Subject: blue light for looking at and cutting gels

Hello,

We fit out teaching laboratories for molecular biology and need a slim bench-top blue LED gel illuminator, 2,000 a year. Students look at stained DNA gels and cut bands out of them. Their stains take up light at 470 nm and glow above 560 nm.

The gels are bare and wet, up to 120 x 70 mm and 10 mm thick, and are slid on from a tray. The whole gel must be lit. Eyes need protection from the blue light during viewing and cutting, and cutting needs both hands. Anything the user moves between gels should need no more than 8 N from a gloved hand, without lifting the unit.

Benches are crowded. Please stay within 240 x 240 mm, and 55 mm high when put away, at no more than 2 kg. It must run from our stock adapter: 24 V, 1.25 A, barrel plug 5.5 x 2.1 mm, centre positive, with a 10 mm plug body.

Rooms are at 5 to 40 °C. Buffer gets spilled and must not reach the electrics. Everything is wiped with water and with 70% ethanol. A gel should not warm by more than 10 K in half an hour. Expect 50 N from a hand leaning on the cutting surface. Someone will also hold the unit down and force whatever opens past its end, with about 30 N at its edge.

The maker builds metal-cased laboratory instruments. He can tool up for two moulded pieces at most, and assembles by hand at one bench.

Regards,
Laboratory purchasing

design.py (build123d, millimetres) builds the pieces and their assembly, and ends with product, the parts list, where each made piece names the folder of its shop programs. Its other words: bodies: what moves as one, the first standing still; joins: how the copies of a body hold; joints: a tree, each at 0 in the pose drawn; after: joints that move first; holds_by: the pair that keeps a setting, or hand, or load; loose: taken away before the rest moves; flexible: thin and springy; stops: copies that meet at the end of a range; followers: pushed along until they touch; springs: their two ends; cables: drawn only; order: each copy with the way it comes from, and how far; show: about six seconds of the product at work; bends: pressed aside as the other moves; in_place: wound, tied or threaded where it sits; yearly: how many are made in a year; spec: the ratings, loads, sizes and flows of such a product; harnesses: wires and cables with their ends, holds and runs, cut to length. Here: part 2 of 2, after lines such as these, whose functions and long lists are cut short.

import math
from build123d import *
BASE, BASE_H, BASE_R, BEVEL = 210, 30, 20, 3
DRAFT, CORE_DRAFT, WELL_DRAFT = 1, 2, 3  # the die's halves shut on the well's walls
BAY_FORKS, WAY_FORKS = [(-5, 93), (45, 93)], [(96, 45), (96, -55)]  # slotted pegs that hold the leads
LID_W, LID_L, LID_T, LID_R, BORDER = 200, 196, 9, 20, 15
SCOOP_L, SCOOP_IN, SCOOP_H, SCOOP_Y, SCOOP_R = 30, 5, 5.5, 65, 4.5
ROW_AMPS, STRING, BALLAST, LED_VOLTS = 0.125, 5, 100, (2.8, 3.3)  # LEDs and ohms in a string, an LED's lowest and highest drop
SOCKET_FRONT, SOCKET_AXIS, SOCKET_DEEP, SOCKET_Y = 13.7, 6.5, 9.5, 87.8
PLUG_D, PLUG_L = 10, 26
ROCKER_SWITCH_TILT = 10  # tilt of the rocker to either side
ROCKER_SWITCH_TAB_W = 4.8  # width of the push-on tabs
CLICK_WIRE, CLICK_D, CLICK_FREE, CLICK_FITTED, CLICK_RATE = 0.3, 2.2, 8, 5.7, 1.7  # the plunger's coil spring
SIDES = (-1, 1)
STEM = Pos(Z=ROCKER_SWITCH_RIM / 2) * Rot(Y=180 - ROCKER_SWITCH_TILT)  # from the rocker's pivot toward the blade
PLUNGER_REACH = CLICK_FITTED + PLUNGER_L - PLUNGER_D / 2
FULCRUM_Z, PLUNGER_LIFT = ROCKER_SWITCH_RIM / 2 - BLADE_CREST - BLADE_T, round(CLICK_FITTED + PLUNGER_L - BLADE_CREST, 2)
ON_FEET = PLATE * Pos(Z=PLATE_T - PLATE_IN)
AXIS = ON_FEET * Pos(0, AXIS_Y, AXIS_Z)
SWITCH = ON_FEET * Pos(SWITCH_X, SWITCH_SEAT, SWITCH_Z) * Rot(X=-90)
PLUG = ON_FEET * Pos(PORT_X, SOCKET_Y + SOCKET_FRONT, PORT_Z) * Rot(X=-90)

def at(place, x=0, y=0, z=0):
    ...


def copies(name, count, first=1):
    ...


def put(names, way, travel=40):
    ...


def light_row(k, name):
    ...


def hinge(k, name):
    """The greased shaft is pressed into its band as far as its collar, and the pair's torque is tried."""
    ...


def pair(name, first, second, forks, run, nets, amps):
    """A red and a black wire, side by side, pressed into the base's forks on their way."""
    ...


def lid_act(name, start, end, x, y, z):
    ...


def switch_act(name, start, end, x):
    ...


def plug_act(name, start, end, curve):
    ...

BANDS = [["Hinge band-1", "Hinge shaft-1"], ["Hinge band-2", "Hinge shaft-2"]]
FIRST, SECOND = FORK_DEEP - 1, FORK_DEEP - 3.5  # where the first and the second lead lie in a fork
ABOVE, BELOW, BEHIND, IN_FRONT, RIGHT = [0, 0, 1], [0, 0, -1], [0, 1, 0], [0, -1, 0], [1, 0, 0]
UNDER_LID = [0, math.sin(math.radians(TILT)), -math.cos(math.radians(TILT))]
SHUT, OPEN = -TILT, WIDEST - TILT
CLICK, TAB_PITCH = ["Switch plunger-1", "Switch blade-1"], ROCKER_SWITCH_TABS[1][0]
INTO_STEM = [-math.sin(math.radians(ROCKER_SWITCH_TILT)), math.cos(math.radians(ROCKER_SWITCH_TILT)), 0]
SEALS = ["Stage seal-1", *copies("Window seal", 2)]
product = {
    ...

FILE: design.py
    "joints": [
        {"name": "lid", "type": "hinge", "on": "base", "moves": "lid", "at": at(AXIS), "axis": [1, 0, 0], "range": [SHUT, OPEN],
         "holds_by": ["Hinge band-2", "Hinge shaft-2"]},  # both greased bands hold the lid
        {"name": "switch", "type": "hinge", "on": "base", "moves": "rocker", "at": at(SWITCH, z=1), "axis": BELOW, "range": [0, 2 * ROCKER_SWITCH_TILT],
         "holds_by": CLICK},
        {"name": "plunger", "type": "slide", "on": "rocker", "moves": "plunger", "at": at(SWITCH * STEM, z=PLUNGER_REACH), "axis": INTO_STEM, "range": [0, PLUNGER_LIFT]},
        {"name": "plug", "type": "slide", "on": "base", "moves": "plug", "at": at(PLUG), "axis": BEHIND, "range": [0, 15], "loose": True},  # the socket's leaf grips it
    ],
    "stops": [{"joint": "lid", "at": SHUT, "between": ["Lid frame-1", "Base-1"]}, {"joint": "lid", "at": OPEN, "between": ["Lid frame-1", "Bumper-2"]}],
    "followers": [{"joint": "plunger", "between": CLICK, "toward": -1}],
    "springs": [{"copy": "Switch spring-1", "from": ["rocker", at(SWITCH * STEM)], "to": ["plunger", at(SWITCH * STEM, z=CLICK_FITTED)]}],
    "bends": BANDS,
    "harnesses": [
        pair("Front row lead", {"board": "Driver board-1", "ref": "J3"}, {"board": "LED board-1", "ref": "J1", "out": IN_FRONT, "after": "LED board-1"},
             [*((x, y, SECOND, RIGHT) for x, y in BAY_FORKS), *((x, y, FIRST, IN_FRONT) for x, y in WAY_FORKS)],
             [70, "f1", 52, "f2", 90, at(ON_FEET, 82, 86, 3), at(ON_FEET, 90, 76, 4), "f3", 103, "f4", 60, at(ON_FEET, 91, -78, 8), at(ON_FEET, 85.5, -89, 9), at(ON_FEET, 84, -97, 12)],
             ("FRONT+>LED+", "GND"), ROW_AMPS),
        pair("Rear row lead", {"board": "Driver board-1", "ref": "J4"}, {"board": "LED board-2", "ref": "J1", "out": BEHIND, "after": "LED board-2"}, [], [32], ("REAR+>LED+", "GND"), ROW_AMPS),
        pair("Switch lead", {"board": "Driver board-1", "ref": "J2"},  # soldered on the bench; its plug goes in through the switch's cut-out
             {"on": "Switch housing-1", "by": "solder", "at": at(SWITCH, TAB_PITCH / 2, ROCKER_SWITCH_TAB_W / 2, -18), "out": BELOW, "row": RIGHT, "pitch": TAB_PITCH,
              "after": "Switch housing-1"},
             [(x, y, FIRST, RIGHT) for x, y in BAY_FORKS], [32, "f1", 52, "f2", 40], ("SW_IN", "SW_OUT"), 2 * ROW_AMPS),
        {"name": "Adapter lead", "after": "Adapter plug-1",
         "ends": {"plug": {"on": "DC socket-1", "drawn": "Adapter plug-1", "by": "barrel", "at": at(PLUG, z=PLUG_L), "out": BEHIND},
                  "adapter": {"by": "open", "at": [0, 144, 2], "out": [-1, 0, 0]}},  # the lead goes on to the mains adapter
         "runs": [["plug", 62, "adapter"]],
         "cables": [{"kind": "2x0.3 DC lead", "d": 3.5, "from": "plug", "to": "adapter", "cores": [["VIN", "1", "1", "red", 0.25], ["GND", "2", "2", "black", 0.25]]}]},
    ],
    "order": [
        hinge(1, "left hinge"),
        hinge(2, "right hinge"),
        {"group": "hinge", "steps": [{"put": ["Hinge bar-1"]}, put(["@left hinge"], BELOW), put(["@right hinge"], BELOW), put(copies("Leaf screw", 2), BELOW)]},
        {"group": "lid", "steps": [{"put": ["Lid frame-1"]}, put(["Amber filter-1"], UNDER_LID), put(copies("Cushion", 4), UNDER_LID), put(["Retainer-1"], UNDER_LID),
                                   put(copies("Retainer screw", 4), UNDER_LID), put(["@hinge"], UNDER_LID), put(copies("Hinge screw", 4), UNDER_LID)]},
        light_row(1, "front row"),
        light_row(2, "rear row"),
        {"group": "driver", "steps": [{"put": ["Driver board-1"]}, put(["DC socket-1"], BELOW)]},
        {"group": "switch", "steps": [{"put": ["Switch housing-1", "Switch rocker-1", "Switch spring-1", *CLICK]}]},
        {"put": ["Base-1"]},
        {"put": SEALS, "in_place": "poured"},
        put(["Stage-1"], ABOVE),
        *[put([f"Window glass-{k}"], [0, side * -math.tan(math.radians(WELL_DRAFT)), -1]) for k, side in enumerate(SIDES, 1)],
        put(copies("Bumper", 2), ABOVE),
        put(["@lid"], ABOVE),
        put(copies("Bar screw", 4), BELOW),
        put(["@driver"], BELOW),
        put(copies("Board screw", 2), BELOW),
        put(["@front row"], BELOW),
        put(["@rear row"], BELOW),
        put(copies("Bracket screw", 4), BELOW),
        put(["@switch"], BEHIND),
        put(["Bottom plate-1"], BELOW),
        put(copies("Plate screw", 4), BELOW),
        put(copies("Foot", 4), BELOW),
        put(["Adapter plug-1"], BEHIND),
    ],
    "show": [{"move": {"lid": OPEN}, "seconds": 1.2}, {"move": {"lid": SHUT}, "seconds": 1.8}, {"move": {"switch": 2 * ROCKER_SWITCH_TILT}, "seconds": 0.4},
             {"light": True, "seconds": 1.2}, {"move": {"lid": 0}, "seconds": 1.4}],
    "spec": {
        "size": [BASE, None, None], "volts": 24, "watts": 6,
        "wetted": ["Stage-1", "Base-1", *copies("Window glass", 2), *SEALS], "meets": ["water", "ethanol"], "range_c": [5, 40], "mates": [],
        "loads": [{"on": "Stage-1", "newtons": 50, "way": BELOW}, {"joint": "lid", "newtons": 30}],  # lid: with the base held down; free, it tips first
        "acts": [
            plug_act("plug in", 15, 0, [[15, 0], [SOCKET_DEEP, 0.5], [6, 8], [4, 6], [0.5, 6], [0, 12]]),
            lid_act("open the lid", SHUT, OPEN, LID_W / 2 - SCOOP_IN / 2, SCOOP_Y, SCOOP_H),
            {"act": "slide the gel in from the left", "mate": "agarose gel", "hold": "Base-1", "by": ["wet friction on the stage"],
             "curve": [[0, 0.3], [120, 0.3]], "source": "estimated"},
            lid_act("shut the lid", OPEN, SHUT, 0, (LID_L - BORDER) / 2, LID_T),
            switch_act("switch on", 0, 2 * ROCKER_SWITCH_TILT, 7),
            lid_act("tilt the lid to cut", SHUT, 15, LID_W / 2 - SCOOP_IN / 2, SCOOP_Y, SCOOP_H),
            {"act": "cut a band", "mate": "scalpel", "hold": "Base-1", "by": ["the gel, then the stage under it"], "curve": [[0, 0], [4.5, 0.5], [5, 4]], "source": "estimated"},
            switch_act("switch off", 2 * ROCKER_SWITCH_TILT, 0, -7),
            plug_act("unplug", 0, 15, [[0, 6], [4, 6], [6, 2], [SOCKET_DEEP, 0], [15, 0]]),
        ],
    },
}
